We need a collaborative robot arm that stacks cartons on pallets, for small packing halls that still do it by hand. Plan on 1,000 a year. It stands in a 600 mm lane between two Euro pallets (800 × 1,200 mm, long side along the lane), with the infeed at its front. Its controls and air gear have to stand in that lane too. It should carry 10 kg, gripper included, at 1,350 mm reach, and every joint should do 180°/s. Stacks go up to 1,300 mm, pallet included. Cartons are 200 mm high, the smallest 200 × 250 mm, and some arrive on a chute that slopes 20°. It lifts them from above by vacuum. It has to notice a bad grip, and if air or power fails it has to keep hold for at least 5 seconds.

People work beside it without a fence, so ISO 10218 and ISO/TS 15066 apply. The halls are dusty and get splashed, so make the arm IP54. They have 230 V single phase and compressed air at 6 bar; normal draw should be about 500 W. Customers will fit their own tools, so the tool end must be ISO 9409-1-50-4-M6. They'll also plug in up to eight three-wire conveyor sensors. Two fitters must be able to lift the arm off, so keep it under 45 kg, and one fitter with hand tools should be able to swap a faulty joint on site.

We're a machine-building shop. We can't cut gears or wind motors, and at this volume we don't want big, slow-to-make tooling.

---

**Reaching both pallets from one lane**

1. *Six axes.* A four-axis palletizer with parallel links keeps its tool level, so it can't follow a 20° chute. Six joints place, tilt and turn the carton.

2. *Arm on its own cabinet.* The cabinet is 310 mm wide, 950 deep and 835 high. The arm stands near the front and the controller behind it. With a 15 mm plinth the shoulder axis is 835 + 15 + 163 = 1,013 mm up. A lifting column would add a seventh drive, so I check whether a fixed height will do. The hardest move is lifting a carton clear of the top layer at the far corner:
   - The cups are then 1,520 mm up, and the wrist 238 mm above them.
   - The stretched links reach √(1,247.5² − 745²) + 102.5 = 1,103 mm. With the 201 mm side offset that is a radius of 1,121 mm.
   - With the pallet centred on the arm, the carton's centre lies at √(1,000² + 475²) = 1,107 mm. It fits, by 14 mm.

3. *Anchored, not ballasted.* The loaded station weighs about 194 kg. About the base's edge that gives 194 × 9.81 × 0.161 = 306 N m, while the shoulder can throw 433 N m at it. Four M16 anchors hold it down: with the arm's thrust 1 m up, two share (433 + 27.5 × 13.5 × 1.013) / 0.296 = 2,700 N, which M16 takes in sound concrete. They lie just behind the side panels, so they are drilled with only those set aside.

**What each joint has to hold**

4. *Three joint sizes.* The arm's own masses are estimates.

| Joint | Load | Lasting / peak |
|---|---|---|
| J1 | acceleration only: 433 / 32 kg m² = 13.5 rad/s², before rotor inertia | 280 / 433 N m |
| J2 | payload 10 × 9.81 × 1.35 = 132, arm 14 kg m × 9.81 = 137; together about 270 N m | 280 / 433 N m |
| J3 | about 110 N m | 140 / 204 N m |
| J4 | tool tilted 20°, lever 212 mm: 21 + 2 = 23 N m | 27 / 70 N m |
| J5 | tilted 20°, lever 116 mm: 11 N m | 27 / 70 N m |
| J6 | turning the carton only | 27 / 70 N m |

   One size throughout would hang 9 kg joints on the wrist, and J2 has no torque to spare for them.

5. *Strain wave gears, 100 to 1.* A planetary gear with 3 arcminutes of play would move the tool 1.2 mm at full reach for one joint alone. 180°/s is 30 rpm, so the motor turns at 3,000 rpm. The large motor's 4.3 N m × 100 leaves 280 N m after losses. Gears, frameless motors and bearings are bought as loose sets, and our casting houses them round a hollow shaft.

6. *One crossed roller bearing per output.* The gear's cup reaches into it, which keeps the joint short. Its rings may come up narrow, so the outer one is set 0.1 mm proud and the inner one has 0.12 mm to close. The screws draw both gaps shut. These seat depths must hold ±0.02 mm.

**A joint that one fitter can swap**

7. *Keyhole couplings.* Ten hexagon screws stand one turn loose. The flange goes over their heads, twists 13° and is tightened from the side. A plain bolt circle would need access from inside the casting. The wrist is the tightest place: ten M3 at about 2.1 kN hold 10 × 2,100 × 0.12 × 0.032 = 81 N m by friction, against a 70 N m peak. A torque wrench's scatter of a fifth would leave 65 N m, so these screws must go from 8.8 to 10.9. A split plastic ring and a rubber band close the spanner gap; at the upper arm's two ends a sliding collar does.

8. *Wires inside, air outside.* Two twisted pairs, 48 V and CAN, run through a tube in each joint. The wrist's tube has an 8 mm bore, so the 8 mm air hose can't share it. Hose and gripper cable run in a 28 mm conduit along the links. The price is less joint travel than the bare arm's ±175°.

**Holding the load when power goes**

9. *Pin brake with a slipping star.* A spring drops a pin between the teeth of a star on the motor shaft, and a solenoid lifts it. In a friction disc brake the solenoid would have to pull against the whole clamping force. The star is clamped by a disc spring and slips at about 370, 185 and 45 N m of output: above the load, below the gear's peak. With six teeth an arm joint can sink 60° / 100 = 0.6° first, up to 14 mm at full reach.

10. *Eighteen open cups.* They cover 152 × 192 mm, inside the smallest carton. They form two circuits of nine, each with a vacuum switch at −60 kPa. One uncovered cup keeps its circuit from closing the switch, so a partial grip is seen. Self-closing cups would hide it. Non-return valves and a bistable air valve keep the vacuum. A 5 l reservoir feeds the ejector for about 7 s.

**Light links**

11. *Drawn tubes, bonded and pinned.* The upper arm is Ø102 × 3, the forearm Ø76 × 3, both 6061-T6. Cast links would need long cores. At the bored ends the wall is 2.5 mm: 433,000 / 19,000 mm³ = 23 MPa, and about 70 at the pins' holes, under the alloy's fatigue strength of some 95, so stiffness sets the size. Four grooved pins back up each bond.

**Making**

- *Joint housings, foot, elbow:* A356, gravity die cast, then bored and milled. 1,000 to 2,000 of a kind a year don't carry pressure-die tooling. Housing walls are 4 mm, 3 at the wrist, with 1.5° of draft.
- *Gear housings and output flanges:* turned 7075-T6. *Gear outputs and rotor shafts:* turned 42CrMo4 with ground seats.
- *Caps and sliding rings:* injection moulded, with draft. *Bands:* compression moulded.
- *Flat gripper parts, encoder plates, cabinet sheet:* laser cut; only the front and back covers, the corner guards and the gripper's front rail are bent.
- *Frame:* six 50 × 50 × 5 columns welded between a 12 mm base and a 10 mm deck.
- *Bought:* controller, pneumatics, encoders, solenoids, seals, connectors.

**Assembly and service**

1. Weld and coat the frame; fit plinth, electrics and air.
2. Build each joint on the bench. The tube bearing is pressed into the bare shaft first, so that no pressing force passes through balls. Gear and rotor go into the housing as one unit.
3. Thread the wires while the joint is on the bench.
4. Bolt down the foot, then add joints and links upward. Pass the wires through, twist, tighten, and fit locating screw, ring and band. Then connect the wires and close the caps.
5. Leak-test the gripper and screw it to its adapter through the window in its middle.
6. Lay the conduit, cover the backs of the wired sensor sockets and safety socket with neutral-cure silicone and close the cabinet. Once it is anchored on site, run silicone along its outside seams.

To swap a joint, open its cap and its neighbours', disconnect the wires and undo the couplings at both ends. At J1 and J2, a fitter working alone first takes off the arm beyond, link by link from the tool end.

**Check against the brief**

| Target | Verdict |
|---|---|
| 10 kg at 1,350 mm | Reach met (647 + 600.5 + 102.5). Load to be tested: J2 needs 270 of 280 N m, and the conduit comes out of that margin; if the weighed arm needs more, its links must get lighter or J2 stronger |
| 180°/s | Met by ratio and motor speed without load. With 10 kg at full stretch to be tested: J2 has only (433 − 270) / 32 = 5 rad/s² left, before rotor inertia, and lifting at full speed takes 270 × 3.14 / 0.65 = 1,300 W, which the 48 V supply gives for about a second. Speeding up at 433 N m would take 2,090 W there, over its 48 × 30 = 1,440 W, so the supply must grow or the arm speed up more gently near full speed, where 1,440 W gives 298 N m |
| 600 mm lane | Met by the cabinet: its fittings reach about 210 mm from the middle on the left, 167 on the right. Met by 3 mm at the shoulder: 1 m up, J2's cap sweeps √(278² + 65²) + 11 = 297 mm from the middle. It ends 92 mm from the upper arm's axis; at 97 mm it would sweep 301 mm, and four 200 mm cartons fill the pallet to its edge. That leaves 92 − 2.5 − 67.1 = 22.4 mm over the drive board, as much as the same board has in J3. Whether bulging cartons stay clear of the cap with 3 mm to spare has to be tried; if they don't, J2's joint must get shorter |
| 1,300 mm stacks | Met by only 14 mm, with a straight arm and the pallet centred on it, so each robot comes with four steel angles to anchor to the floor, two for each pallet: one round its corner by the lane, one further along its side. The pallet may then stand 10 mm out from the lane and 10 mm along it, as √(1,010² + 485²) = 1,120 of 1,121 mm, but no nearer the lane, where J2's cap clears its cartons by only 3 mm; stack the far row first. Conduit travel to be tested, also whether its loop behind the shoulder stays in the lane as J1 swings |
| Smallest carton, bad grip noticed | Met, if the carton covers all 18 cups; leaky cardboard, which may not reach −60 kPa, to be tested |
| 20° chute | Met, 23 of 27 N m at J4 |
| Hold for 5 s | About 7 s without air, 5 l × 2 bar = 10 l at 86 l/min, if the ejector's maker confirms that use. Without power the air valve stays as it was. Both to be tested |
| ISO 9409-1-50-4-M6 | Met: four M6 and a 6 mm dowel on Ø50, spigot Ø63, recess Ø31.5 |
| Eight sensors | Met, nine sockets |
| Arm under 45 kg | About 38.5 kg by estimate; to be weighed |
| Joint swap by one fitter with hand tools | Not yet shown at J3 to J6, where the pieces must be propped too. Missed at J1 and J2: the arm beyond them weighs about 26 and 17 kg, and needs a hoist or a helper. For one fitter it must come off link by link from the tool end, no piece over 9 kg; a prop for each while its screws are loose has to be designed and tried |
| 230 V, about 500 W | 48 V × 10 A = 480 W for the drives and 24 V × 1.2 A = 29 W make 509 W before the supplies' losses: over, if the arm draws that steadily. A cycle's mean has to be worked out and measured, and the pace cut to suit |
| 6 bar air | Met, the regulator brings it down to 5 bar |
| IP54 arm | To be tested. Through open slots and seams, splashes could reach the cabinet's 230 V parts, so it is closed too: filters cover the fan and the air inlet, plugs the spare holes, and silicone the backs of the sensor and safety sockets and the outside seams, where it is cut and renewed when a side comes off. The 24 V pins of an unused socket can still get wet, behind a 0.5 A fuse. Whether that keeps splashes out has to be tested, and whether the filtered air still cools the controller has to be measured |
| ISO 10218, ISO/TS 15066 | To be tested. Collisions are sensed from motor current, which isn't yet proven as a safety function, and the stretched arm's tip can reach 4 m/s from one joint and 3.14 × (1.35 + 0.703) = 6.4 m/s from J2 and J3 together, so speed must drop near people; a scanner input is provided. Each robot must also bring the safety scanners, set to stop the arm before anyone is in its reach until running beside people is proven; their number and distances have to be worked out. The model below has neither the scanners, the pallets' steel angles nor props for the links, and no robot may go out before the scanners and the angles are in it and the closed cabinet has passed its splash and heat tests |
| 1,000 a year | The processes above suit it; machine hours, and lead times for six casting dies and nine moulds, have to be worked out |

Other weak spots: the gear and bearing ratings must be confirmed with the supplier before ordering, and the first wrist castings must be cut open to look for small voids.

design.py (build123d, millimetres) builds the pieces and their assembly, and ends with product, the parts list, where each made piece names the folder of its shop programs. Its other words: bodies: what moves as one, the first standing still; joins: how the copies of a body hold; joints: a tree, each at 0 in the pose drawn; holds_by: the pair that keeps a setting, or hand, or load; stops: copies that meet at the end of a range; couples: gears, screws, belts and cables; springs: their two ends; order: each copy with the way it comes from, and how far; show: about six seconds of the product at work; stands: false if it is held, hung or bolted down; mounted: what a wall, door or bench holds; yearly: how many are made in a year; spec: the ratings, loads, sizes and flows of such a product; drives: what moves each axis; tools: tool points with their payload; unit: two parts of one bought reducer or screw; harnesses: wires and cables with their ends, holds and runs, cut to length; tolerances: datums, sizes and fits that matter, by piece. Part 1 of 5:

FILE: design.py
"""Six-axis collaborative palletizer, 10 kg at 1350 mm, with a vacuum gripper, on a cabinet pedestal."""

from collections import defaultdict
from dataclasses import dataclass, replace
from functools import cache
from math import cos, dist, radians, sin, tan

from build123d import *


# ---------------------------------------------------------------- axes
SHOULDER_HEIGHT = 163  # mounting face to J2
SHOULDER_STEP = 197  # J1 to the upper arm
UPPER_ARM = 647
ELBOW_STEP = 123.5  # upper arm back to the forearm
FOREARM = 600.5
WRIST_STEP = 127.8  # forearm out to J5
WRIST_LENGTH = 102.5  # J4 to J6, along J5
FLANGE_REACH = 94  # J5 to the tool flange
SWING, LEAN, FOLD = -13.5, 51.5, 95  # J1, J2 and J3 as drawn
LEVEL = LEAN + FOLD - 90  # J4, so that the tool points down
TRAVEL = 175  # of each joint, each way
RATIO = 100
SPEED = 180  # degrees a second

# ---------------------------------------------------------------- shop standards
PITCH = {2: 0.4, 2.5: 0.45, 3: 0.5, 4: 0.7, 5: 0.8, 6: 1, 8: 1.25, 10: 1.5}
CLEAR = {2: 2.4, 2.5: 2.9, 3: 3.4, 4: 4.5, 5: 5.5, 6: 6.6, 8: 9, 10: 11}
HEAD = {2: 3.8, 2.5: 4.5, 3: 5.5, 4: 7, 5: 8.5, 6: 10, 8: 13, 10: 16}  # ISO 4762
KEY = {2: 1.5, 2.5: 2, 3: 2.5, 4: 3, 5: 4, 6: 5, 8: 6, 10: 8}
HEXAGON = {3: (5.5, 2), 5: (8, 3.5), 6: (10, 4)}  # ISO 4017: across flats, height
WASHER = {3: (6, 0.5), 5: (10, 1), 6: (12, 1.6)}  # ISO 10673, hard, captive under the hexagon heads: 160 MPa on the keyholes' edges
G_EIGHTH, G_PITCH = 9.73, 0.907  # G1/8
G_QUARTER, G_QUARTER_PITCH = 13.16, 1.337  # G1/4
SLIP, CLOSE = 0.04, 0.02  # off the shaft, for a pilot and for one that centres the wave generator
PRESS = 0.01  # on the shaft, under a bearing
BOND = 0.12  # play for adhesive in a bored seat
LEAD_IN = 0.4
SEAL_LEAD = (0.4, 1.1)  # 20 degrees, where a lip or an O-ring passes
DRAFT = 1.5
SLOPE = tan(radians(DRAFT))


# ---------------------------------------------------------------- couplings between modules
@dataclass(eq=False)
class Coupling:
    pilot: float  # bore of the lip
    pcd: float
    bolt: float
    bolt_length: float
    keyhole: float
    lip: float  # depth of the lip, and thickness of the flange in it
    neck: float
    lock: float  # locating screw
    lock_length: float

    def __post_init__(self):
        self.lock_reach = self.lock_length - self.lock  # into the flange; one diameter stays in the thread
        self.lock_slot = self.lock_reach + self.lock / 4  # the tip seats in the slot's round end


LARGE_COUPLING = Coupling(pilot=144, pcd=126, bolt=6, bolt_length=20, keyhole=12.5, lip=8, neck=108, lock=4, lock_length=6)
MEDIUM_COUPLING = Coupling(pilot=119, pcd=104, bolt=5, bolt_length=16, keyhole=10.5, lip=6, neck=88, lock=3, lock_length=5)
ARM_COUPLING = Coupling(pilot=104, pcd=91, bolt=5, bolt_length=16, keyhole=10.5, lip=6, neck=79, lock=3, lock_length=5)
SMALL_COUPLING = Coupling(pilot=73, pcd=64, bolt=3, bolt_length=10, keyhole=6.8, lip=4, neck=55, lock=2.5, lock_length=4)
BOLT_ANGLES = [a for a in range(0, 360, 30) if a % 180]  # ten screws; the locating screw takes 0
TWIST = 13  # from a keyhole's eye to its seat


# ---------------------------------------------------------------- joint modules: z runs to the cap, x to the side port
@dataclass(eq=False)
class Gear:
    """The component set of a strain wave reducer with a full-length cup, in its catalogue's sizes."""
    frame: int  # the flexspline's diameter in tenths of an inch
    d: float  # of the circular spline
    width: float
    screws: tuple  # count, circle, thread, length
    cup: float  # how far the cup stands out of the circular spline
    boss: tuple  # at its closed end: diameter, bore, thickness
    boss_screws: tuple

    def __post_init__(self):
        self.pitch = 2.54 * self.frame
        self.wall = round(0.012 * self.pitch, 1)
        self.room = round(self.pitch + 1.7)  # the bore in which the cup flexes


GEAR_32 = Gear(32, d=110, width=14, screws=(12, 100, 5, 30), cup=23.8, boss=(52, 26, 6.8), boss_screws=(8, 40, 5, 16))
GEAR_25 = Gear(25, d=85, width=10, screws=(12, 75, 4, 20), cup=21.8, boss=(40, 20, 5.3), boss_screws=(8, 30, 4, 12))
GEAR_17 = Gear(17, d=60, width=6.5, screws=(12, 54, 3, 16), cup=21.4, boss=(27.2, 13, 3.6), boss_screws=(6, 19, 3, 10))  # its boss is bored out for the cable tube


@dataclass(eq=False)
class Rear:
    """Shaft end, brake, encoders and board: J1 to J3 share one size, the wrist another."""
    name: str
    bearing: tuple  # bore, outside, width
    tube_bearing: tuple
    tube_bore: float
    disc: float  # the cable tube's flange
    spigot: tuple  # diameter, length in the wave generator
    key: tuple  # width, length, depth in the shaft: DIN 6885
    nose: float  # of the shaft, ahead of the wave generator
    nose_clip: tuple  # groove, thickness: DIN 471, ahead of the wave generator
    snap: tuple  # groove, thickness, width of the snap ring ahead of the fixed bearing
    seal: tuple  # bore, outside, width of the lip seal on the shaft
    tube_seal: tuple  # and of that on the cable tube
    clip: tuple  # groove, thickness: DIN 471, at the brake
    washer: float  # outside of the disc spring and its shims: DIN 988
    wave: float  # fitted height of the wave washer and the disc spring
    teeth: int
    pin_at: float
    guide: float  # length of the brake pin's bush
    ring: tuple  # encoder rings: diameter, height of a track, and the motor ring's web over the shaft's end
    ring_hub: tuple  # thread of its set screws, height
    end: float  # of the rotor shaft, above the encoder plate
    stand: float  # the encoder plate's own standoffs
    stand_at: float
    post_at: float
    bridge: tuple  # x of the encoder plate's edge, and y of its tie bridges
    board: float
    flat: float  # where the board ends on the port's side


MAIN_REAR = Rear("Main", bearing=(30, 42, 7), tube_bearing=(15, 21, 4), tube_bore=12, disc=36, spigot=(26, 15), key=(5, 12, 3),
                 nose=4, nose_clip=(24.9, 1.2), snap=(29.2, 1.5, 2.3), seal=(30, 37, 4), tube_seal=(15, 21, 3), clip=(28.6, 1.5),
                 washer=42, wave=1.5, teeth=6, pin_at=28.5, guide=12, ring=(41, 4, 2), ring_hub=(3, 5), end=2, stand=11, stand_at=38,
                 post_at=50, bridge=(48, 15), board=112, flat=42)
WRIST_REAR = Rear("Wrist", bearing=(20, 27, 4), tube_bearing=(10, 15, 4), tube_bore=8, disc=28, spigot=(17, 8), key=(3, 6, 1.8),
                  nose=3.5, nose_clip=(16.2, 1), snap=(19.2, 1.2, 1.75), seal=(20, 25, 3), tube_seal=(10, 14, 3), clip=(19, 1.2),
                  washer=28, wave=1, teeth=4, pin_at=24, guide=8, ring=(30, 3, 1), ring_hub=(2, 3.5), end=0.5, stand=10, stand_at=25.5,
                  post_at=30, bridge=(29, 10.5), board=69, flat=26)


@dataclass(eq=False)
class Module:
    name: str
    d: float
    front: float  # crossing of the axes to the output end
    gap: float  # spanner gap, under the band
    port: float  # crossing of the axes to the port's lip
    port_d: float
    port_floor: float
    blend: float
    rim: float  # height of the slanted rim on the axis
    slant: float
    top: float  # of the cap
    crown: float
    wall: float
    cap_wall: float
    band: float
    out: Coupling
    inlet: Coupling
    rear: Rear
    hub: float  # floor of the output flange, above the lip
    gear: Gear
    race: tuple  # crossed roller bearing: bore, outside, width
    race_seal: tuple  # and the lip seal ahead of it
    clamp: tuple  # ring on its outer race: height, thickness under the screws
    shell: tuple  # gear housing: flange diameter, body diameter, length of the flange
    web: tuple  # behind the bearing: the output's shoulder, and the wall that carries the circular spline
    gear_screws: tuple  # count, circle, thread, length
    plate: tuple  # bearing plate: thickness of its flange, bore of its O-ring
    output_screws: tuple  # standard, thread, length, circle, depth of the heads
    motor: tuple  # diameter, stack, end winding, stator bore, rotor bore
    slots: int
    posts: tuple  # standoffs under the board and under the cap
    window: float  # for the wires
    bundle: float  # the four wires in the cable tube
    torque: tuple  # lasting, peak
    clutch: tuple  # disc spring that presses the brake star: thickness, free height, newtons as fitted

    def __post_init__(self):
        width = self.rear.bearing[2]
        self.r = self.d / 2
        self.z_lip = -self.front - self.gap
        self.z_out = self.z_lip + self.hub  # the gear's output face
        self.z_race = self.clamp[0] - self.front  # the crossed roller bearing's front
        self.z_back = self.z_race + self.race[2]
        self.z_seat = self.z_race + self.shell[2]
        self.z_spline = self.z_back + self.web[0] + 1 + self.web[1]
        self.z_cup = self.z_spline - self.gear.cup  # the cup reaches through the bearing
        self.z_gear = self.z_spline + self.gear.width
        self.z_cam = self.z_gear - 1 - self.rear.spigot[1]  # the wave generator's front
        self.z_tip = self.z_cam - self.rear.nose  # of the rotor shaft
        self.z_bearing = self.z_gear + self.rear.seal[2] + SNAP_ROOM  # the fixed bearing's front
        self.z_retainer = self.z_bearing + width
        self.z_shoulder = self.z_retainer + RETAINER  # where the motor's room begins
        self.z_stack = self.z_shoulder + 1 + self.motor[2]
        self.z_wall = self.z_stack + self.motor[1] + self.motor[2] + 1  # the bulkhead's front
        self.z_deck = self.z_wall + width + self.rear.wave + 2  # the bulkhead's back
        self.z_plate = self.z_deck + self.rear.stand + ENCODER_PLATE
        self.z_star = self.z_plate - STAR_DROP
        self.z_end = self.z_plate + self.rear.end
        self.z_board = self.z_deck + self.posts[0]
        self.z_boss = self.z_board + BOARD + self.posts[1]
        self.z_floor = self.z_shoulder + self.wall  # of the pockets round the motor
        self.mouth = self.shell[0] + 0.2
        self.shell_play = 2 * SLIP if self.rear is MAIN_REAR else 1.5 * SLIP  # of the gear housing in the casting
        self.sleeve = max(self.motor[0] / 2 + self.wall, self.rear.stand_at + 3.5)
        self.channel = (self.sleeve + self.r - self.wall) / 2  # middle of the wire way
        self.coil = (self.motor[0] + self.motor[3]) / 4  # middle of the end windings
        self.tube = self.z_end + RING_GAP + sum(self.rear.ring[1:]) + self.rear.ring_hub[1] - self.z_lip + self.out.lip


ENCODER_PLATE, BOARD = 2, 1.6
RETAINER, NIP, SNAP_ROOM, GEAR_COLLAR = 2, 0.05, 2, 2.5  # a clamped bearing stands NIP proud of its seat
OUTER_NIP, INNER_NIP = 0.1, 0.12  # the same for the crossed roller bearing's rings, which come up to 0.075 narrow; the screws draw these gaps shut
NIP_BAND = 0.02  # plus or minus, on the depths of their seats
CUP_SHIM, CUP_CLAMP, CUP_PILOT = 1, 1.5, 2  # friction shim under the flexspline's boss; flange of the clamp on it, and its pilot in the output
RACE_LEDGE = 1.2  # behind the output seal
OUTPUT_ANGLES = [a + side * 18 for a in range(0, 360, 90) for side in (-1, 1)]  # four pairs of screws
CORD, CORD_GROOVE = 1.5, (2, 1.15)  # O-ring, and its groove's width and depth
STAR, STAR_DROP, SHIM = 1.5, 9, 0.5
PIN_D, PIN_FILLET, PIN_HEAD, PIN_STEM, PIN_STROKE = 5, 0.5, 11, 4, 2.5
GUIDE_D, GUIDE_HEAD = 8, (11, 2.5)  # DIN 172
SPRING_D, SPRING_WIRE, SPRING_FITTED, SPRING_FREE = 6, 0.4, 5, 10
SOLENOID_D, SOLENOID_HEIGHT, EARS, EAR, BRAKE_OHMS = 14, 11, 19, 2, 60
RING_GAP, READER_GAP, HUB_WALL, HUB_ANGLES = 1, 0.5, 4, (135, 225)  # the hubs' set screws face the low side of the rim
READER, READER_NOSE, READER_PEG = (10, 13, 9), (3, 9), 2
STAND_ANGLES, DOWEL_ANGLES, PLATE_DOWEL = (80, 200, 320), (160, 280), (3, 18)  # of the encoder plate
DOWEL_SLOT = (4, 3.1)  # takes the first dowel, and points at the second
SINK_X, SINK_THICK, SINK_HEIGHT, SINK_BAR = 20, 15, 30, 7  # heat bridge under the transistors of J1 to J3
SINK_LEG, SINK_LEG_Y, SINK_SCREW_Y = (9, 24), 35, 25.5
PAD, PAD_SET, PAD_LENGTH = 1, 0.8, 39  # gap pad on it, free and squeezed
BRIDGE, TIE_SLOT = 2, (2, 5)
STATOR_RIM, AIR_GAP = 2, 0.6
POST_ANGLES = (60, 180, 300)
BRAKE_ANGLE, READER_ANGLE = 120, 240
DISC_THICK = 2.5
DISC_SET = {"Main": 0, "Wrist": 0.3}  # the wrist's tube flange stands back, clear of the next port's ring rib
GASKET, GASKET_SET = 3, 2  # foam under the caps, free and squeezed
PORT_GASKET, PORT_GASKET_SET = 1.5, 1  # and on the ports that take a link
SKIRT_PLAY = 0.15  # of the cap on the housing, of which the paint takes 0.06
SLIDING_RING, RING_GRIP, BAND_THICK, BAND_GRIP, BAND_LIP = 1.4, 0.1, 1.2, 0.3, 0.4
WASHER_SET = 0.2  # how much of a spring washer's squeeze is drawn
CREASE_HEIGHT, CREASE_DEPTH, EDGE = 0.26, 0.0075, 0.01  # of the housing's diameter

LARGE = Module("Large", d=156, front=84, gap=9, port=104, port_d=152, port_floor=56, blend=5, rim=68, slant=11, top=92, crown=11, wall=4, cap_wall=2.5, band=151,
               out=LARGE_COUPLING, inlet=LARGE_COUPLING, rear=MAIN_REAR, torque=(280, 433),
               hub=6, gear=GEAR_32, race=(90, 130, 16), race_seal=(100, 115, 7), clamp=(8, 4), shell=(147, 120, 25), web=(2.5, 8.5),
               gear_screws=(16, 139, 4, 40), plate=(8, 86), output_screws=("ISO4762", 8, 16, 72, 8.2),
               motor=(100, 30, 6, 75, 62), slots=24, posts=(SINK_HEIGHT, 15), window=22, bundle=4.7, clutch=(1, 2, 775))
MEDIUM = Module("Medium", d=128, front=59, gap=7, port=90, port_d=110, port_floor=52, blend=3, rim=68, slant=10, top=97, crown=13, wall=4, cap_wall=2.5, band=125,
                out=MEDIUM_COUPLING, inlet=ARM_COUPLING, rear=MAIN_REAR, torque=(140, 204),
                hub=5, gear=GEAR_25, race=(70, 100, 13), race_seal=(80, 90, 5), clamp=(6, 3), shell=(114, 92, 19), web=(1.5, 6.5),
                gear_screws=(16, 108, 3, 30), plate=(4, 65), output_screws=("ISO4762", 6, 12, 57, 6.2),
                motor=(85, 23, 5.5, 63, 51), slots=18, posts=(SINK_HEIGHT, 15), window=22, bundle=3.9, clutch=(0.8, 1.85, 395))
SMALL = Module("Small", d=80, front=48.5, gap=5.5, port=48.5, port_d=78, port_floor=31, blend=3, rim=33, slant=15, top=58, crown=8, wall=3, cap_wall=2, band=78,
               out=SMALL_COUPLING, inlet=SMALL_COUPLING, rear=WRIST_REAR, torque=(27, 70),
               hub=0.5, gear=GEAR_17, race=(50, 66, 8), race_seal=(55, 63, 5), clamp=(6, 3.5), shell=(76, 64, 11.5), web=(1.5, 4.5),
               gear_screws=(12, 71, 2.5, 20), plate=(5, 45), output_screws=("ISO7380", 4, 6, 39, 2.3),
               motor=(50, 14, 4, 35, 26), slots=18, posts=(24, 6), window=14, bundle=3.8, clutch=(0.5, 1.2, 140))
LONG = replace(SMALL, port=SMALL.port + WRIST_STEP - WRIST_LENGTH)  # J5 has a longer port

# ---------------------------------------------------------------- foot, links and tool end
FOOT_HEIGHT = SHOULDER_HEIGHT + LARGE.z_lip
FOOT_FLANGE, FOOT_THICK, FOOT_PCD, FOOT_WALL = 210, 16, 182, 7
SPOT_FACE, FOOT_WASHER = 1, (10.5, 20, 2)  # ISO 7089
FOOT_BOSS, FOOT_SOCKET_Z = 92, 34  # the supply socket's face and height
UPPER_TUBE, FORE_TUBE, TUBE_WALL = 102, 76, 3
LINK_GAP, LINK_SHOULDER, LINK_SPIGOT = 10, 6, 35
SEAT_WALL = 2.5  # of the tubes, where their ends are bored for the spigots
LINK_PIN, LINK_PIN_LENGTH, LINK_PIN_AT = 5, 8, {UPPER_TUBE: 24, FORE_TUBE: 12}  # four grooved pins clock each bonded spigot and back up its bond
UPPER_START = LARGE.port + LINK_GAP + LINK_SHOULDER
UPPER_LENGTH = UPPER_ARM - UPPER_START - MEDIUM.port - LINK_GAP - LINK_SHOULDER
COLLAR_LENGTH, COLLAR_NECK = 30, 111
COLLAR_LAND, COLLAR_CORD, COLLAR_GROOVE = 13, 2, (UPPER_TUBE + 3.2, 19, 21.7)  # its O-ring, and the groove's diameter, from and to
ELBOW_TOP = ELBOW_STEP + MEDIUM.z_lip
ELBOW_D, ELBOW_REACH, ELBOW_WALL = 126, 105, 4
ELBOW_FULL = 0.7  # how far the bend swells toward its corner
FORE_RISE = 6  # the forearm's flange stands this far out of the port
FORE_LENGTH = FOREARM - ELBOW_REACH - SMALL.port - FORE_RISE - SMALL.gap - LINK_SHOULDER
TOOL_LENGTH = FLANGE_REACH + SMALL.z_lip
TOOL_RING, TOOL_RING_BORE, TOOL_ROOM, TOOL_FLOOR, TOOL_STEP = 12, 47, 57, 12, 9
ISO_SPIGOT, ISO_RECESS, ISO_PCD = 63, 31.5, 50  # ISO 9409-1-50-4-M6
TOOL_BOARD, TOOL_BOARD_PCD, TOOL_SPACER, TOOL_SOCKET_Z, TOOL_SOCKET_ANGLE = 52, 38, 5, -18, 30

# ---------------------------------------------------------------- gripper: z = 0 is the tool flange
ADAPTER, ADAPTER_GRIP = 7.5, 4
ADAPTER_PLAY = 0.1  # off its pilot in the ISO 9409 recess, so that pilot and dowel go in together
STEM_D, STEM_FLANGE, STEM_PCD, STEM_BORE, STEM_HEAD, STEM_FOOT = 28, 48, 38, 18, 6.6, 10
DRIVER_WAY = HEAD[4] + 0.5  # under the four screws by which the whole gripper comes off
GRIP_TOP, GRIP_WIDTH, GRIP_LENGTH = -60, 156, 196
TOP_PLATE, POST_LENGTH, LID, CUP_PLATE = 6, 31, 6, 10
LIGHTENING_D, LIGHTENING_X = 40, 52  # a round opening in the top plate on each side of the stem
POST_D, POST_PILOT, POST_X, POST_Y = 12, 9, 40, 36
CUP_PITCH, CUP_COLUMNS, CUP_ROWS, CUP_D, CUP_HEIGHT = 40, 4, 5, 32, 31
CHANNEL, CHANNEL_DEPTH, WINDOW, HOSE_HOLE = 8, 3, 16, 18
SEAL, SEAL_SET, SEAL_BED, SEAL_WIDTHS = 2, 1.6, 18, (17.4, 10.6)  # gasket round the channels: free, squeezed, its recess, outside and inside
GUARD, GUARD_LEG, GUARD_HEIGHT, GUARD_RADIUS, GUARD_SCREW_Y = 1.5, 42, 52, 3, 70
NOSE_LEGS, NOSE_RADIUS, NOSE_SCREWS = (16, 24), 6, [(x, 10 - GRIP_LENGTH / 2) for x in (-68, 68)]  # the rounded rail along the top plate's front edge
EJECTOR_SIZE, EJECTOR_Y = (50, 36, 54), 66
Z_LID = GRIP_TOP - TOP_PLATE - POST_LENGTH - LID
Z_CUPS = Z_LID - CUP_PLATE

# ---------------------------------------------------------------- dress conduit
CONDUIT, CLAMP_WIDTH, CONDUIT_OFF = 28, 20, {"Upper arm": 42, "Forearm": 21}
UPPER_CLAMPS = [(148, 181, "holder"), (514, 181, "holder")]  # along the link, and round it
FORE_CLAMPS = [(117, 235, "guide"), (470, 265, "holder")]
FLARE = 2.5  # of the guide's bore

# ---------------------------------------------------------------- pedestal
WIDTH, HEIGHT, FRONT_Y, BACK_Y = 310, 835, -283, 667
SHEET, CORNER = 2, 10
BASE, BASE_MARGIN, DECK = 12, 6, 10
COLUMN, COLUMN_WALL, COLUMN_Y = 50, 5, (-118, 118, 620)
COVER_SCREW, COVER_SCREW_Z = 12, (32, 420, 805)
SEAM = 1  # each side of a joint between covers
PLINTH = (215, 225, 15)
PANEL_X = (-93, -33, 33, 93)
SOCKETS = [(x, z) for z in (95, 152) for x in PANEL_X] + [(PANEL_X[3], 205)]
PLUGGED = [0, 1, 2, 3, 7, 8]
BLANKS = [(PANEL_X[0], 205), (PANEL_X[0], 277), (PANEL_X[3], 277)]
SPARE_AIR = [(PANEL_X[0], 340), (PANEL_X[3], 340)]  # plugged until a union is wanted
AIR_UNIT, AIR_OFF, AIR_PITCH, AIR_ENTRY = (-7, 385), 35, 50, (70, 465)
LAMP_AT = (125, 390)
FAN_AT, FAN_OPENING, FAN_HOLES, INLET_OPENING = (530, 145), 114, 105, 92
FAN_FILTER = (124, 12, 2)  # width, height, thickness under the screws
CABLE_GLAND_AT, CONDUIT_GLAND_AT = (-70, 350), (-30, 170)
GLAND_BEND, GLAND_CUFF = 32, 24
STOP_Z, SWITCH_Z, INLET_Z, PENDANT_AT, GUARD_AT = 740, 630, 120, (450, 35), (450, -35)  # on the back: z, or z and x
SWITCH_D, SWITCH_DEPTH, SWITCH_HOLES = 40, 50, 48
RESERVOIR_SIZE, RESERVOIR_Y = (150, 320), -50
DUMP_AT = (-165, 45)  # y and z of the reservoir's vent and drain valve, on the left
ANCHOR_X, ANCHOR_Y, ANCHOR_HOLE = 135, (0, 550), 18  # M16 floor anchors, just behind the side panels
CONTROLLER_SIZE, CONTROLLER_Y = (190, 390, 370), 250
PANEL_Z, RAIL_Y, RAIL_Z, VALVE_AT = (400, 820), 420, 620, (220, 480)

UP = (Align.CENTER, Align.CENTER, Align.MIN)
DOWN = (Align.CENTER, Align.CENTER, Align.MAX)
FLIP = Rot(180, 0, 0)


# ================================================================ features
def polar(r, angle, z=0):
    return (r * cos(radians(angle)), r * sin(radians(angle)), z)


def piloted(bore):
    """The diameter that slips into a bore."""
    return bore - (SLIP if bore < 70 else 3 * SLIP)


def spaced(count, start=0):
    return [start + 360 * k / count for k in range(count)]


def circle_of(pcd, angles, z=0, facing=Location()):
    return [Pos(*polar(pcd / 2, a, z)) * facing for a in angles]


def bolt_circle(screws, z, facing=Location()):
    return circle_of(screws[1], spaced(screws[0]), z, facing)


def corners(x, y, z=0, facing=Location()):
    return [Pos(i * x, j * y, z) * facing for i, j in ((1, 1), (-1, 1), (-1, -1), (1, -1))]


def eased(points, size=LEAD_IN):
    """An anticlockwise (r, z) outline with a chamfer on each square outer corner."""
    out, points = [], list(dict.fromkeys(points))
    for a, p, b in zip([points[-1], *points], points, [*points[1:], points[0]]):
        la, lb = dist(a, p), dist(p, b)
        if p[0] > 0 and ((p[0] - a[0]) * (b[1] - p[1]) - (p[1] - a[1]) * (b[0] - p[0])) / la / lb > 0.99 and min(la, lb) > 2.4 * size:
            out += [(p[0] + (q[0] - p[0]) * size / far, p[1] + (q[1] - p[1]) * size / far) for q, far in ((a, la), (b, lb))]
        else:
            out.append(p)
    return out


def section(points, rounds=()):
    """An (r, z) outline as a sketch; rounds lists (corner number, radius)."""
    with BuildSketch(Plane.XZ) as outline:
        Polygon(*points, align=None)
        for k, radius in rounds:
            fillet(outline.vertices().sort_by_distance((*points[k], 0))[0], radius)
    return outline.sketch


def ring(bore, outside, z0, z1):
    return [(bore / 2, z0), (outside / 2, z0), (outside / 2, z1), (bore / 2, z1)]


def stepped(z, *steps, bore=0):
    """The outline of a stack of (diameter, length) steps that rises from z."""
    points = [(bore / 2, z)]
    for d, length in steps:
        points += [(d / 2, z), (d / 2, z + length)]
        z += length
    return [*points, (bore / 2, z)]


@dataclass
class Holes:
    """A pattern of like holes. Each place lies at a mouth, with z pointing out of the metal."""
    name: str
    places: list
    d: float
    depth: float
    through: bool = True
    thread: float = 0  # major diameter
    thread_depth: float = 0
    pitch: float = 0
    counterbore: tuple = ()
    countersink: float = 0
    reamed: bool = False
    point: float = 140  # of the drill


def tapped(name, places, m, depth, through=False, pitch=0):
    pitch = pitch or PITCH[m]
    return Holes(name, places, round((m - pitch) * 20) / 20, depth + (0 if through else 3 * pitch), through, m, depth, pitch)


def tapped_for(name, places, m, reach, wall):
    """For screws that reach so far into a wall."""
    through = wall < reach + 7 * PITCH[m]
    return tapped(name, places, m, wall if through else reach + 2 * PITCH[m], through)


def hole_tools(patterns):
    tools = []
    for h in patterns:
        r = (h.thread or h.d) / 2
        if h.counterbore:
            mouth = [(h.counterbore[0] / 2, 0.5), (h.counterbore[0] / 2, -h.counterbore[1]), (r, -h.counterbore[1])]
        elif h.countersink:
            mouth = [(h.countersink / 2 + 0.5, 0.5), (r, r - h.countersink / 2)]
        else:
            mouth = [(r, 0.5)]
        if h.through:
            end = [(r, -h.depth - 0.5), (0, -h.depth - 0.5)]
        else:
            end = [(r, -h.thread_depth), (h.d / 2, -h.thread_depth)] * bool(h.thread) + [(h.d / 2, -h.depth), (0, -h.depth - h.d / 2 * tan(radians(90 - h.point / 2)))]
        tool = turned([(0, 0.5), *mouth, *end][::-1])
        tools += [place * tool for place in h.places]
    return tools


def turned(points, holes=(), rounds=()):
    with BuildPart() as piece:
        revolve(section(points, rounds), Axis.Z)
        if holes:
            add(hole_tools(holes), mode=Mode.SUBTRACT)
    return piece.part


def plate(outline, thickness, holes=()):
    with BuildPart() as piece:
        extrude(outline, thickness, dir=(0, 0, 1))
        if holes:
            add(hole_tools(holes), mode=Mode.SUBTRACT)
    return piece.part


def hexagon(flats, z=0):
    with BuildSketch(Plane.XY.offset(z)) as outline:
        RegularPolygon(flats / 2, 6, major_radius=False)
    return outline.sketch


def rib(r0, r1, width, z0, z1):
    """A radial rib that is width wide at its top, z1, and has draft down to z0."""
    with BuildPart() as web:
        with BuildSketch(Plane.YZ.offset(r0)):
            foot = width / 2 + (z1 - z0) * SLOPE
            Polygon((-foot, z0), (foot, z0), (width / 2, z1), (-width / 2, z1), align=None)
        extrude(amount=r1 - r0)
    return web.part


# ================================================================ couplings: z = 0 is the lip's face, the flange comes from +z
def socket_holes(c, outside, at=Location(), through=0):
    return [tapped("coupling screws", [at * p for p in circle_of(c.pcd, BOLT_ANGLES, -c.lip)], c.bolt, through or c.bolt_length - c.lip + 2 * PITCH[c.bolt], bool(through)),
            tapped("locating screw", [at * Pos(outside / 2, 0, -c.lip / 2) * Rot(0, 90, 0)], c.lock, (outside - c.pilot) / 2, True)]


def keyholes(c):
    with BuildSketch(Plane.XY.offset(-c.lip)) as pattern:
        for a in BOLT_ANGLES:
            SlotArc(Edge.make_circle(c.pcd / 2, start_angle=a, end_angle=a + TWIST), CLEAR[c.bolt])
            with Locations(polar(c.pcd / 2, a + TWIST)):
                Circle(c.keyhole / 2)
    return pattern.sketch


def lock_slot(c):
    with BuildSketch(Plane.XY.offset(-c.lip)) as slot:
        with Locations((c.pilot / 2, 0)):
            SlotOverall(2 * c.lock_slot, c.lock + 0.1)
    return slot.sketch


def keyhole_flange(profile, c, holes=(), rise=0):
    with BuildPart() as flange:
        add(turned(profile, holes))
        extrude(keyholes(c), c.lip + rise, dir=(0, 0, 1), mode=Mode.SUBTRACT)
        extrude(lock_slot(c), c.lip, mode=Mode.SUBTRACT)
    return flange.part


def make_sliding_ring(s):
    """Split, so that it opens over the coupling once the screws are tight; the band draws it on to their washers."""
    r, height = s.band / 2 - BAND_THICK, s.gap - 0.3
    lean, heads = height * tan(radians(0.6)), (s.out.pcd + WASHER[s.out.bolt][0]) / 2 - RING_GRIP
    with BuildPart() as slider:
        revolve(section([(heads, 0), (r, 0), (r - lean, height), (r - SLIDING_RING + lean, height), (r - SLIDING_RING, SLIDING_RING), (heads, SLIDING_RING)]), Axis.Z)
        add(Pos(0, 0, height) * FLIP * rib(0, s.r, 1.5, 0, height), mode=Mode.SUBTRACT)
    return slider.part


def make_band(s):
    """Stretched over the sliding ring; its lip wipes the end face that turns above it."""
    r, inside, tip = s.band / 2, s.band / 2 - BAND_THICK - BAND_GRIP, s.gap + BAND_LIP
    return turned([(inside, 0), (r, 0), (r, tip - 2), (r - 0.5, tip), (r - 0.9, tip), (inside, tip - 2)])


def port_gasket_outline(s):
    with BuildSketch() as outline:
        Circle(s.port_d / 2)
        Circle(s.inlet.pilot / 2 + 0.1, mode=Mode.SUBTRACT)
    return outline.sketch


def make_port_gasket(s):
    return plate(port_gasket_outline(s), PORT_GASKET)


# ================================================================ joint housing and cap
def port_place(s):
    return Location(Plane((s.port, 0, 0), x_dir=(0, 0, 1), z_dir=(1, 0, 0)))


def rim_plane(s, lift=0):
    return Plane(Pos(0, 0, s.rim + lift / cos(radians(s.slant))) * Rot(0, -s.slant, 0))


def crease(s):
    """The sunk field on each flank, under a bevelled arch; a bead stays at the output end."""
    depth, z = CREASE_DEPTH * s.d, 2.5 * EDGE * s.d - s.front
    with BuildPart() as facet:
        with BuildSketch(Plane.XZ):
            with BuildLine():
                arch = ThreePointArc((-0.88 * s.r, z), (0, CREASE_HEIGHT * s.d - s.front), (0.88 * s.r, z))
                Line(arch @ 1, arch @ 0)
            make_face()
        extrude(amount=s.d, both=True)
        Cylinder(s.r - depth, 2 * s.d, mode=Mode.SUBTRACT)
        Cylinder(s.r + depth, 2 * s.d, mode=Mode.INTERSECT)
    return facet.part


def housing_skin(s, stock=0):
    with BuildPart() as skin:
        with Locations((0, 0, -s.front - stock)):
            Cylinder(s.r, 2 * s.d, rotation=(0, 0, 180), align=UP)
        with BuildSketch(Plane.YZ):
            Circle(s.port_d / 2)
        extrude(amount=s.port + stock)
        fillet(skin.edges().filter_by(GeomType.BSPLINE), s.blend)
        split(bisect_by=rim_plane(s, stock), keep=Keep.BOTTOM)
        add(crease(s), mode=Mode.SUBTRACT)
        chamfer(skin.edges(Select.LAST).filter_by(GeomType.BSPLINE).sort_by(lambda edge: abs(edge.center().Y))[-2:], 0.85 * CREASE_DEPTH * s.d)
    return skin.part


def rear_room(s, stock=0):
    """Under the cap: the room for brake and encoders, the pockets round the motor, and the notch for its leads."""
    deck, high, inside, boss = s.z_deck + stock, s.top + 10, s.r - s.wall, GUIDE_D / 2 + (3 if s.rear is MAIN_REAR else 2)
    with BuildPart() as room:
        revolve(section([(0, deck), (s.sleeve, deck), (s.sleeve + (deck - s.z_floor) * SLOPE, s.z_floor), (inside - (s.rim - s.z_floor) * SLOPE, s.z_floor),
                         (inside + (high - s.rim) * SLOPE, high), (0, high)], [(2, 2), (3, 2)]), Axis.Z)
        for a in POST_ANGLES:
            add(rib(s.sleeve - 2, s.r, 9, s.z_floor - 1, s.z_deck - 2), rotation=(0, 0, a), mode=Mode.SUBTRACT)
            with Locations(polar(s.rear.post_at, a, s.z_deck - 3)):
                Cone(3.7, 3.4, 3 + stock, align=UP, mode=Mode.SUBTRACT)
        with Locations(polar(s.rear.pin_at, BRAKE_ANGLE, s.z_floor)):  # boss for the brake pin's bush
            Cone(boss + (deck - s.z_floor) * SLOPE, boss, deck - s.z_floor, align=UP, mode=Mode.SUBTRACT)
        add(FLIP * rib(s.coil - 3, s.channel, s.window / 2 + 2, -deck - 1, -s.z_stack - s.motor[1] - 2))
    return room.part


def port_room(s, stock=0):
    """The ribbed hollow of the side port, with the window for the wires."""
    c, low, face = s.inlet, s.port_floor - s.port, stock - s.inlet.lip
    r, lean, eye = c.pilot / 2 - 1.2, (face - low) * SLOPE, 0.2 * c.pilot
    with BuildPart() as cells:
        revolve(section([(0, low), (r - lean, low), (r + 20 * SLOPE, face + 20), (0, face + 20)], [(1, 2)]), Axis.Z)
        revolve(section([(eye - 1.5 - lean, low), (eye + 1.5 + lean, low), (eye + 1.5, face), (eye - 1.5, face)]), Axis.Z, mode=Mode.SUBTRACT)
        with BuildPart(mode=Mode.PRIVATE) as spoke:
            add(rib(eye, c.pcd / 2, s.wall, low, face))
            add(rib(c.pcd / 2, c.pilot / 2 + 2, 2 * c.bolt + 0.6, low, face))
            with Locations((c.pcd / 2, 0, low)):
                Cone(c.bolt + 0.6 + lean, c.bolt + 0.6, face - low, align=UP)
        add([Rot(0, 0, a) * spoke.part for a in BOLT_ANGLES], mode=Mode.SUBTRACT)
    with BuildPart() as room:
        add(port_place(s) * cells.part)
        Cylinder(s.r, 2 * s.d, rotation=(0, 0, 180), mode=Mode.SUBTRACT)
        with BuildSketch(Plane.YZ.offset(s.channel)):
            with Locations((0, -4)):
                RectangleRounded(s.window, 0.32 * c.pilot + 4, 4, align=(Align.CENTER, Align.MIN))
        extrude(amount=s.port - s.channel, taper=-DRAFT)
    return room.part


def housing_bore(s):
    """From the output end: mouth, gear seat, stator seat, room for the windings, rear bearing seat."""
    _, outside, width = s.rear.bearing
    levels = [(s.mouth, s.z_seat), (s.shell[1], s.z_shoulder + 0.1), (s.motor[0] + BOND, s.z_stack + s.motor[1]),
              (s.motor[0] - STATOR_RIM - 0.4, s.z_wall), (outside, s.z_wall + width + s.rear.wave), (outside - 5, s.z_deck + 2)]
    points, z = [], -s.front
    for d, floor in levels:
        points += [(d / 2 + LEAD_IN, z), (d / 2, z + LEAD_IN), (d / 2, floor)]
        z = floor
    return points


def housing_edge(s):
    """The bevel at the output end, beside the band."""
    return [(s.r - EDGE * s.d, -s.front), (s.r + 1, EDGE * s.d + 1 - s.front)]


def sink_screws(y, z):
    return [Pos(SINK_X, side * y, z) for side in (-1, 1)]


def housing_holes(s):
    rear, (m, length), on_deck = s.rear, s.gear_screws[2:], lambda r, angles: circle_of(2 * r, angles, s.z_deck)
    posts = on_deck(rear.post_at, POST_ANGLES) + on_deck(rear.stand_at, STAND_ANGLES) + sink_screws(SINK_LEG_Y, s.z_deck) * (rear is MAIN_REAR)
    return [tapped("gear screws", bolt_circle(s.gear_screws, s.z_seat, FLIP), m, length - s.clamp[1] - s.shell[2] + 2 * PITCH[m]),
            tapped("standoffs and heat bridge", posts, 3, 7),
            Holes("dowels", on_deck(rear.stand_at, DOWEL_ANGLES), PLATE_DOWEL[0] - 2 * PRESS, 7, through=False, reamed=True, point=118),
            Holes("brake pin's bush", on_deck(rear.pin_at, [BRAKE_ANGLE]), GUIDE_D, s.z_deck - s.z_wall + 1, through=False, reamed=True, point=118),
            *socket_holes(s.inlet, s.port_d, port_place(s))]


@cache
def make_housing(s):
    with BuildPart() as housing:
        add(housing_skin(s))
        add(rear_room(s), mode=Mode.SUBTRACT)
        add(port_room(s), mode=Mode.SUBTRACT)
        revolve(section([(0, -s.front), *housing_bore(s), (0, s.z_deck + 2)]), Axis.Z, mode=Mode.SUBTRACT)
        revolve(section([*housing_edge(s), (s.r + 1, -s.front)][::-1]), Axis.Z, mode=Mode.SUBTRACT)
        add(port_place(s) * turned(lip_bore(s.inlet, 0)), mode=Mode.SUBTRACT)
        add(hole_tools(housing_holes(s)), mode=Mode.SUBTRACT)
    return housing.part


def cap_edge(s):
    return rim_plane(s, -s.cap_wall)


def cap_dome(s, inset=0):
    """Its bead is a skirt round the housing's rim, which takes every push on the cap; the skirt's cone stands so that its play is even all round."""
    r, lean = s.r - 1 - inset, SLOPE / 2
    skirt = s.r + SKIRT_PLAY + 0.8 * (s.cap_wall - inset)
    with BuildPart() as dome:
        with Locations((s.r * tan(radians(s.slant)) * lean, 0)):
            Cone(skirt + s.rim * lean, skirt - (s.top - s.rim) * lean, s.top, align=UP)
        split(bisect_by=rim_plane(s, GASKET_SET + s.cap_wall - inset), keep=Keep.BOTTOM)
        revolve(section([(0, 0), (r + s.rim * SLOPE, 0), (r - (s.top - inset - s.rim) * SLOPE, s.top - inset), (0, s.top - inset)], [(2, s.crown - inset)]), Axis.Z)
    return dome.part


def cap_skin(s):
    """The cap's outside: dome, bead along the rim, screw wells and, on the larger sizes, a grooved face."""
    seat = s.z_boss + s.cap_wall
    with BuildPart() as skin:
        add(cap_dome(s))
        split(bisect_by=cap_edge(s), keep=Keep.TOP)
        with Locations(*circle_of(2 * s.rear.post_at, POST_ANGLES, seat)):
            Cone(3.1, 3.1 + 10 * SLOPE, 10, align=UP, mode=Mode.SUBTRACT)
            Cylinder(CLEAR[3] / 2, s.cap_wall, align=DOWN, mode=Mode.SUBTRACT)
        if s.rear is MAIN_REAR:
            with BuildSketch(Plane.XY.offset(s.top).rotated((0, 0, 45))):
                field = s.rear.post_at - 7
                for y in range(-39, 40, 6):
                    with Locations((0, y)):
                        SlotOverall(2 * (field**2 - y**2) ** 0.5, 2.5)
            extrude(amount=-0.6, mode=Mode.SUBTRACT)
    return skin.part


def cap_room(s):
    with BuildPart() as room:
        add(cap_dome(s, s.cap_wall))
        for lift, r in ((-0.3, s.r + 0.7), (1.2, s.r)):  # lead-in of the skirt
            with BuildSketch(rim_plane(s, lift - s.cap_wall)):
                Ellipse(r / cos(radians(s.slant)), r)
        loft(ruled=True)
        with BuildSketch(Plane.XY.offset(s.z_boss)):
            with PolarLocations(s.rear.post_at, len(POST_ANGLES), POST_ANGLES[0]):
                Circle(3.1 + 0.7 * s.cap_wall)
        extrude(amount=s.top - s.z_boss, taper=-2 * DRAFT, mode=Mode.SUBTRACT)
    return room.part


def make_cap(s):
    with BuildPart() as cap:
        add(cap_skin(s))
        add(cap_room(s), mode=Mode.SUBTRACT)
    return cap.part


def cap_gasket_outline(s):
    with BuildSketch() as outline:
        for r, mode in ((s.r - 0.3, Mode.ADD), (s.r - s.wall - 0.3, Mode.SUBTRACT)):
            Ellipse(r / cos(radians(s.slant)), r, mode=mode)
    return outline.sketch


def make_cap_gasket(s):
    return plate(cap_gasket_outline(s), GASKET)


# ================================================================ the drive inside a module
def gear_housing_profile(s):
    """The crossed roller bearing's seat, the wall behind it, and a collar that centres circular spline and bearing plate."""
    flange, body, seat, ledge, room = s.shell[0] / 2, (s.shell[1] - s.shell_play) / 2, s.race[1] / 2, s.race_seal[1] / 2 - RACE_LEDGE, s.gear.room / 2
    face, wall, end = s.z_race + OUTER_NIP, s.z_spline - s.web[1], s.z_gear + GEAR_COLLAR
    return eased([(seat, face), (flange, face), (flange, s.z_seat), (body, s.z_seat), (body, end), (s.gear.d / 2, end), (s.gear.d / 2, s.z_spline), (room, s.z_spline),
                  (room, wall), (ledge - RACE_LEDGE, wall), (ledge, s.z_back), (seat, s.z_back)], 0.3)


def gear_housing_holes(s):
    return [Holes("housing screws", bolt_circle(s.gear_screws, s.z_race + OUTER_NIP, FLIP), s.gear_screws[2] + 0.3, s.shell[2]),
            tapped("spline screws", bolt_circle(s.gear.screws, s.z_spline), s.gear.screws[2], s.web[1], True)]


def make_gear_housing(s):
    return turned(gear_housing_profile(s), gear_housing_holes(s))


def clamp_ring_profile(s):
    """Clamps the crossed roller bearing's outer ring, and holds the output's seal."""
    _, pcd, m, _ = s.gear_screws
    seat, nose, rim, floor = s.race_seal[1] / 2, (pcd - HEAD[m] - 0.5) / 2, piloted(s.mouth) / 2, s.race_seal[2] - s.front
    return eased([(seat, -s.front), (nose, -s.front), (nose, s.z_race - s.clamp[1]), (rim, s.z_race - s.clamp[1]), (rim, s.z_race),
                  (seat - RACE_LEDGE, s.z_race), (seat - RACE_LEDGE, floor), (seat, floor)], 0.3)


def clamp_ring_holes(s):
    return [Holes("housing screws", bolt_circle(s.gear_screws, s.z_race), s.gear_screws[2] + 0.3, s.clamp[1])]


def make_clamp_ring(s):
    return turned(clamp_ring_profile(s), clamp_ring_holes(s))


def gear_output_profile(s, stock=0):
    """A bowl round the flexspline: outside, the crossed roller bearing's seat and shoulder; in front, a boss for the cable tube's flange. Stock is left for grinding."""
    journal, shoulder, room, boss, pilot = (s.race[0] + PRESS) / 2 + stock, s.race_seal[0] / 2, s.gear.room / 2, s.rear.disc / 2 - 0.2, s.gear.boss[1] / 2
    face, floor, top, throat = s.z_lip - s.out.lip + DISC_THICK, s.z_cup - CUP_SHIM, s.z_back + s.web[0], min(pilot, s.rear.tube_bearing[0] / 2 + 2.5)
    ledge = [(pilot, floor - CUP_PILOT - 1), (throat, floor - CUP_PILOT - 1)] * (throat < pilot)
    return eased([(throat, face), (boss, face), (boss, s.z_out), (journal, s.z_out), (journal, s.z_back), (shoulder, s.z_back), (shoulder, top), (room, top), (room, floor),
                  (pilot, floor), *ledge], 0.3 + stock / 2)


def disc_screws(rear, z):
    return circle_of(rear.disc - 7.5, spaced(6, 30), z, FLIP)


def output_screws(s, z):
    return circle_of(s.output_screws[3], OUTPUT_ANGLES, z, FLIP)


def gear_output_holes(s):
    (m, length), face, floor = s.gear.boss_screws[2:], s.z_lip - s.out.lip + DISC_THICK, s.z_cup - CUP_SHIM
    return [tapped_for("flexspline screws", bolt_circle(s.gear.boss_screws, floor), m, length - CUP_CLAMP - s.gear.boss[2] - CUP_SHIM, floor - face),
            tapped("output screws", output_screws(s, s.z_out), s.output_screws[1], floor - s.z_out, True),
            tapped_for("tube flange screws", disc_screws(s.rear, face), 2.5, 6 - DISC_THICK, floor - face)]


def make_gear_output(s):
    return turned(gear_output_profile(s), gear_output_holes(s))


def cup_clamp_profile(s):
    """Its flange spreads the screws' force over the flexspline's boss, and its pilot centres the boss on the output."""
    boss, bore, thick = s.gear.boss
    return eased(stepped(s.z_cup - CUP_SHIM - CUP_PILOT, (bore - CLOSE, CUP_PILOT + CUP_SHIM + thick), (boss - 0.2, CUP_CLAMP), bore=s.rear.tube_bearing[0] + 1), 0.3)


def boss_holes(s, top, thickness):
    return [Holes("flexspline screws", bolt_circle(s.gear.boss_screws, top), CLEAR[s.gear.boss_screws[2]], thickness)]


def cup_clamp_holes(s):
    return boss_holes(s, s.z_cup + s.gear.boss[2] + CUP_CLAMP, CUP_CLAMP)


def make_flexspline_clamp(s):
    return turned(cup_clamp_profile(s), cup_clamp_holes(s))


def output_flange_profile(s):
    """Its neck slips over the gear's output, runs in the seal, and clamps the crossed roller bearing's inner ring."""
    c, disc, land, bore = s.out, s.rear.disc / 2, s.race_seal[0] / 2, s.race[0] - piloted(s.race[0]) / 2
    rim, top, floor = piloted(c.pilot) / 2, s.z_race - s.z_lip, s.hub - INNER_NIP
    step = [(c.neck / 2, s.gap - 0.5), (land, s.gap - 0.5)] * (land < c.neck / 2)
    return eased([(disc, -c.lip), (rim, -c.lip), (rim, 0), (c.neck / 2, 0), *step, (land, top - SEAL_LEAD[1]), (land - SEAL_LEAD[0], top), (bore, top), (bore, floor), (disc, floor)])


def output_flange_holes(s):
    _, m, _, _, sunk = s.output_screws
    return [Holes("output screws", output_screws(s, -s.out.lip), CLEAR[m], s.out.lip + s.hub, counterbore=(HEAD[m] + 1, sunk))]


def make_output_flange(s):
    return keyhole_flange(output_flange_profile(s), s.out, output_flange_holes(s))


def tube_flange_profile(rear):
    tube, front = rear.tube_bearing[0], DISC_SET[rear.name]
    return eased(stepped(front, (rear.disc - SLIP, DISC_THICK - front), (tube + 2.7, 3), bore=tube + 0.1), 0.3)


def tube_flange_holes(rear):
    return [Holes("screws", disc_screws(rear, DISC_SET[rear.name]), CLEAR[2.5], DISC_THICK, countersink=5.6)]


def make_tube_flange(rear):
    return turned(tube_flange_profile(rear), tube_flange_holes(rear))

def cable_tube_profile(s, stock=0):
    """Ground all along, a push fit in its bearing; beyond that, the output ring's seat and a lead-in for the seal. Stock is left for grinding."""
    tube, bore, ring_seat = s.rear.tube_bearing[0] + 2 * stock, s.rear.tube_bore / 2, s.z_end - s.z_lip + s.out.lip
    r, end, (ease, lead) = (tube + PRESS) / 2, (tube - PRESS) / 2, SEAL_LEAD
    return [(bore + 0.3, 0), (r - stock - 0.3, 0), (r, 0.3 + stock), (r, ring_seat - 0.2), (end, ring_seat), (end, s.tube - lead * (1 + stock / ease)), (end - stock - ease, s.tube),
            (bore + 0.3, s.tube), (bore, s.tube - 0.3), (bore, 0.3)]


def make_cable_tube(s):
    return turned(cable_tube_profile(s))


def shaft_profile(s, stock=0):
    """Spigot, front journal, rotor seat against its collar, rear journal, the motor ring's seat; inside, the seats of the tube's seal and, with a relief for its inner ring, of its bearing. Stock is left for grinding."""
    r, (tube, seat, width), (_, lip, deep) = (s.rear.bearing[0] + PRESS) / 2 + stock, s.rear.tube_bearing, s.rear.tube_seal
    drum, rotor, bore, relief, floor = (s.motor[4] - BOND / 2) / 2, s.z_stack - 2, tube / 2 + 0.5, seat / 2 - 0.9, s.z_end - width
    shoulder, tip, inside = s.rear.bearing[0] / 2 + 1.3, (s.rear.spigot[0] + 2 * PRESS) / 2 + stock, (seat - PRESS) / 2 - stock
    last_clip = clip_grooves(s)[-1][2:]
    return eased([(lip / 2, s.z_tip), (tip, s.z_tip), (tip, s.z_gear - 1), (r, s.z_gear - 1), (r, s.z_retainer), (shoulder, s.z_retainer), (shoulder, s.z_shoulder + 1),
                  (drum + 1.5, s.z_shoulder + 1), (drum + 1.5, rotor), (drum, rotor), (drum, rotor + s.motor[1] + 4), (shoulder, rotor + s.motor[1] + 4),
                  (shoulder, s.z_wall), (r, s.z_wall), (r, last_clip[0]), (r - PRESS, last_clip[1]), (r - PRESS, s.z_end), (inside, s.z_end), (inside, floor), (relief, floor),
                  (relief, floor - 1), (bore, floor - 1), (bore, s.z_tip + deep), (lip / 2, s.z_tip + deep)], 0.3 + stock / 2)


def clip_grooves(s):
    """Shaft, root, from and to of the grooves: for the wave generator's circlip, the fixed bearing's snap ring, and the two circlips that hold the brake."""
    rear, low, high = s.rear, s.z_star - s.rear.wave - SHIM, s.z_star + STAR + SHIM
    return [(rear.spigot[0], rear.nose_clip[0], s.z_cam - rear.nose_clip[1], s.z_cam + 0.1), (rear.bearing[0], rear.snap[0], s.z_bearing - rear.snap[1], s.z_bearing + 0.1),
            (rear.bearing[0], rear.clip[0], low - rear.clip[1], low + 0.1), (rear.bearing[0], rear.clip[0], high - 0.1, high + rear.clip[1])]


def key_plane(s):
    return Plane((s.rear.spigot[0] / 2 - s.rear.key[2], 0, s.z_cam + s.rear.spigot[1] / 2), x_dir=(0, 0, 1), z_dir=(1, 0, 0))


def ring_screws(rear, z):
    """J1 to J3 have the motor ring screwed to the shaft's end, as their rim hides its side."""
    return circle_of((rear.bearing[0] + rear.tube_bearing[1]) / 2, spaced(3), z) * (rear is MAIN_REAR)


def shaft_holes(s):
    return [tapped("motor ring screws", ring_screws(s.rear, s.z_end), 2, 5)] * (s.rear is MAIN_REAR)


def make_rotor_shaft(s):
    with BuildPart() as shaft:
        add(turned(shaft_profile(s), shaft_holes(s)))
        for _, root, z0, z1 in clip_grooves(s):
            revolve(section(ring(root, s.rear.washer, z0, z1)), Axis.Z, mode=Mode.SUBTRACT)
        with BuildSketch(key_plane(s)):
            SlotOverall(s.rear.key[1], s.rear.key[0])
        extrude(amount=s.rear.key[0], mode=Mode.SUBTRACT)
    return shaft.part


def retainer_size(rear):
    """Bore, which clears the bearing's inner ring, screw circle and outside."""
    return rear.bearing[1] - 2.6, rear.bearing[1] + 8, rear.bearing[1] + 18


def retainer_screws(rear, z):
    return circle_of(retainer_size(rear)[1], spaced(4, 45), z)


def cord_circle(s):
    """Radius of the middle of the O-ring."""
    return (s.plate[1] + CORD) / 2


def bearing_plate_profile(s):
    """A flange that pilots in the gear housing (H7/g6, fine turned and gauged) and lies on the circular spline, and a boss with the seats of the lip seal and the fixed bearing."""
    pilot, flange, boss, seat, lip = (s.gear.d - CLOSE) / 2, s.plate[0], retainer_size(s.rear)[2] / 2, s.rear.bearing[1] / 2, s.rear.seal[1] / 2
    floor, top = s.z_bearing - s.z_gear, s.z_retainer - s.z_gear - NIP
    return eased([(lip, 0), (pilot, 0), (pilot, flange), (boss, flange), (boss, top), (seat, top), (seat, floor), (lip, floor)], 0.3)


def bearing_plate_holes(s):
    return [Holes("spline screws", bolt_circle(s.gear.screws, 0, FLIP), CLEAR[s.gear.screws[2]], s.plate[0]),
            tapped("retainer screws", retainer_screws(s.rear, s.z_retainer - s.z_gear - NIP), 2.5, 5)]


def make_bearing_plate(s):
    width, depth = CORD_GROOVE
    with BuildPart() as shield:
        add(turned(bearing_plate_profile(s), bearing_plate_holes(s)))
        revolve(section(ring(2 * cord_circle(s) - width, 2 * cord_circle(s) + width, 0, depth)), Axis.Z, mode=Mode.SUBTRACT)
    return shield.part


def retainer_outline(rear):
    bore, _, outside = retainer_size(rear)
    with BuildSketch() as outline:
        Circle(outside / 2)
        Circle(bore / 2, mode=Mode.SUBTRACT)
    return outline.sketch


def retainer_holes(rear):
    return [Holes("screws", retainer_screws(rear, RETAINER), CLEAR[2.5], RETAINER, countersink=5.6)]


def make_bearing_retainer(rear):
    """Clamps the front bearing's outer ring against the wave generator's thrust: 270 N either way at J1 and J2."""
    return plate(retainer_outline(rear), RETAINER, retainer_holes(rear))


def brake_star_outline(rear):
    """No wider than its friction faces, as the pin has to stop the star itself dead: 0.19 J at full speed on J1 to J3, 0.06 J at the wrist."""
    body, tip = rear.washer / 2 + 0.5, rear.pin_at - PIN_D / 2 - 0.6
    with BuildSketch() as outline:
        Circle(body)
        with PolarLocations(tip, rear.teeth, BRAKE_ANGLE + 180 / rear.teeth):
            RectangleRounded(tip - body + 2, 6, 1, align=(Align.MAX, Align.CENTER))
        Circle(rear.bearing[0] / 2 + 0.15, mode=Mode.SUBTRACT)
    return outline.sketch


def make_brake_star(rear):
    return plate(brake_star_outline(rear), STAR)


def brake_pin_profile(stock=0):
    """z = 0 is the solenoid's underside. It is hardened and tempered to 48 HRC; the top is threaded M2.5, and goes into the plunger with thread locker. Stock is left for grinding."""
    return eased(stepped(-16.5, (PIN_D - SLIP + 2 * stock, 9.7), (PIN_HEAD, 1.8), (PIN_STEM, 4), (2.5, 4)), 0.3 + stock / 2)


PIN_RELIEF = (1.8, -1, 0)  # diameter, from, to


def make_brake_pin():
    with BuildPart() as pin:
        revolve(section(brake_pin_profile(), [(3, PIN_FILLET)]), Axis.Z)
        revolve(section(ring(PIN_RELIEF[0], PIN_STEM, *PIN_RELIEF[1:])), Axis.Z, mode=Mode.SUBTRACT)
    return pin.part


def make_brake_spring():
    return turned(ring(SPRING_D - 2 * SPRING_WIRE, SPRING_D, 0, SPRING_FITTED))


def solenoid_place(rear):
    return Rot(0, 0, BRAKE_ANGLE) * Pos(rear.pin_at, 0, 0)


def reader_place(rear):
    return Rot(0, 0, READER_ANGLE) * Pos(rear.ring[0] / 2 + READER_GAP + READER[0] / 2, 0, 0)


def ears(place, z):
    return [place * Pos(0, y, z) for y in (-EARS / 2, EARS / 2)]


def pegs(place, z):
    return [place * Pos(READER[0] / 2 - 2, side * (READER[1] / 2 - 2), z) for side in (-1, 1)]
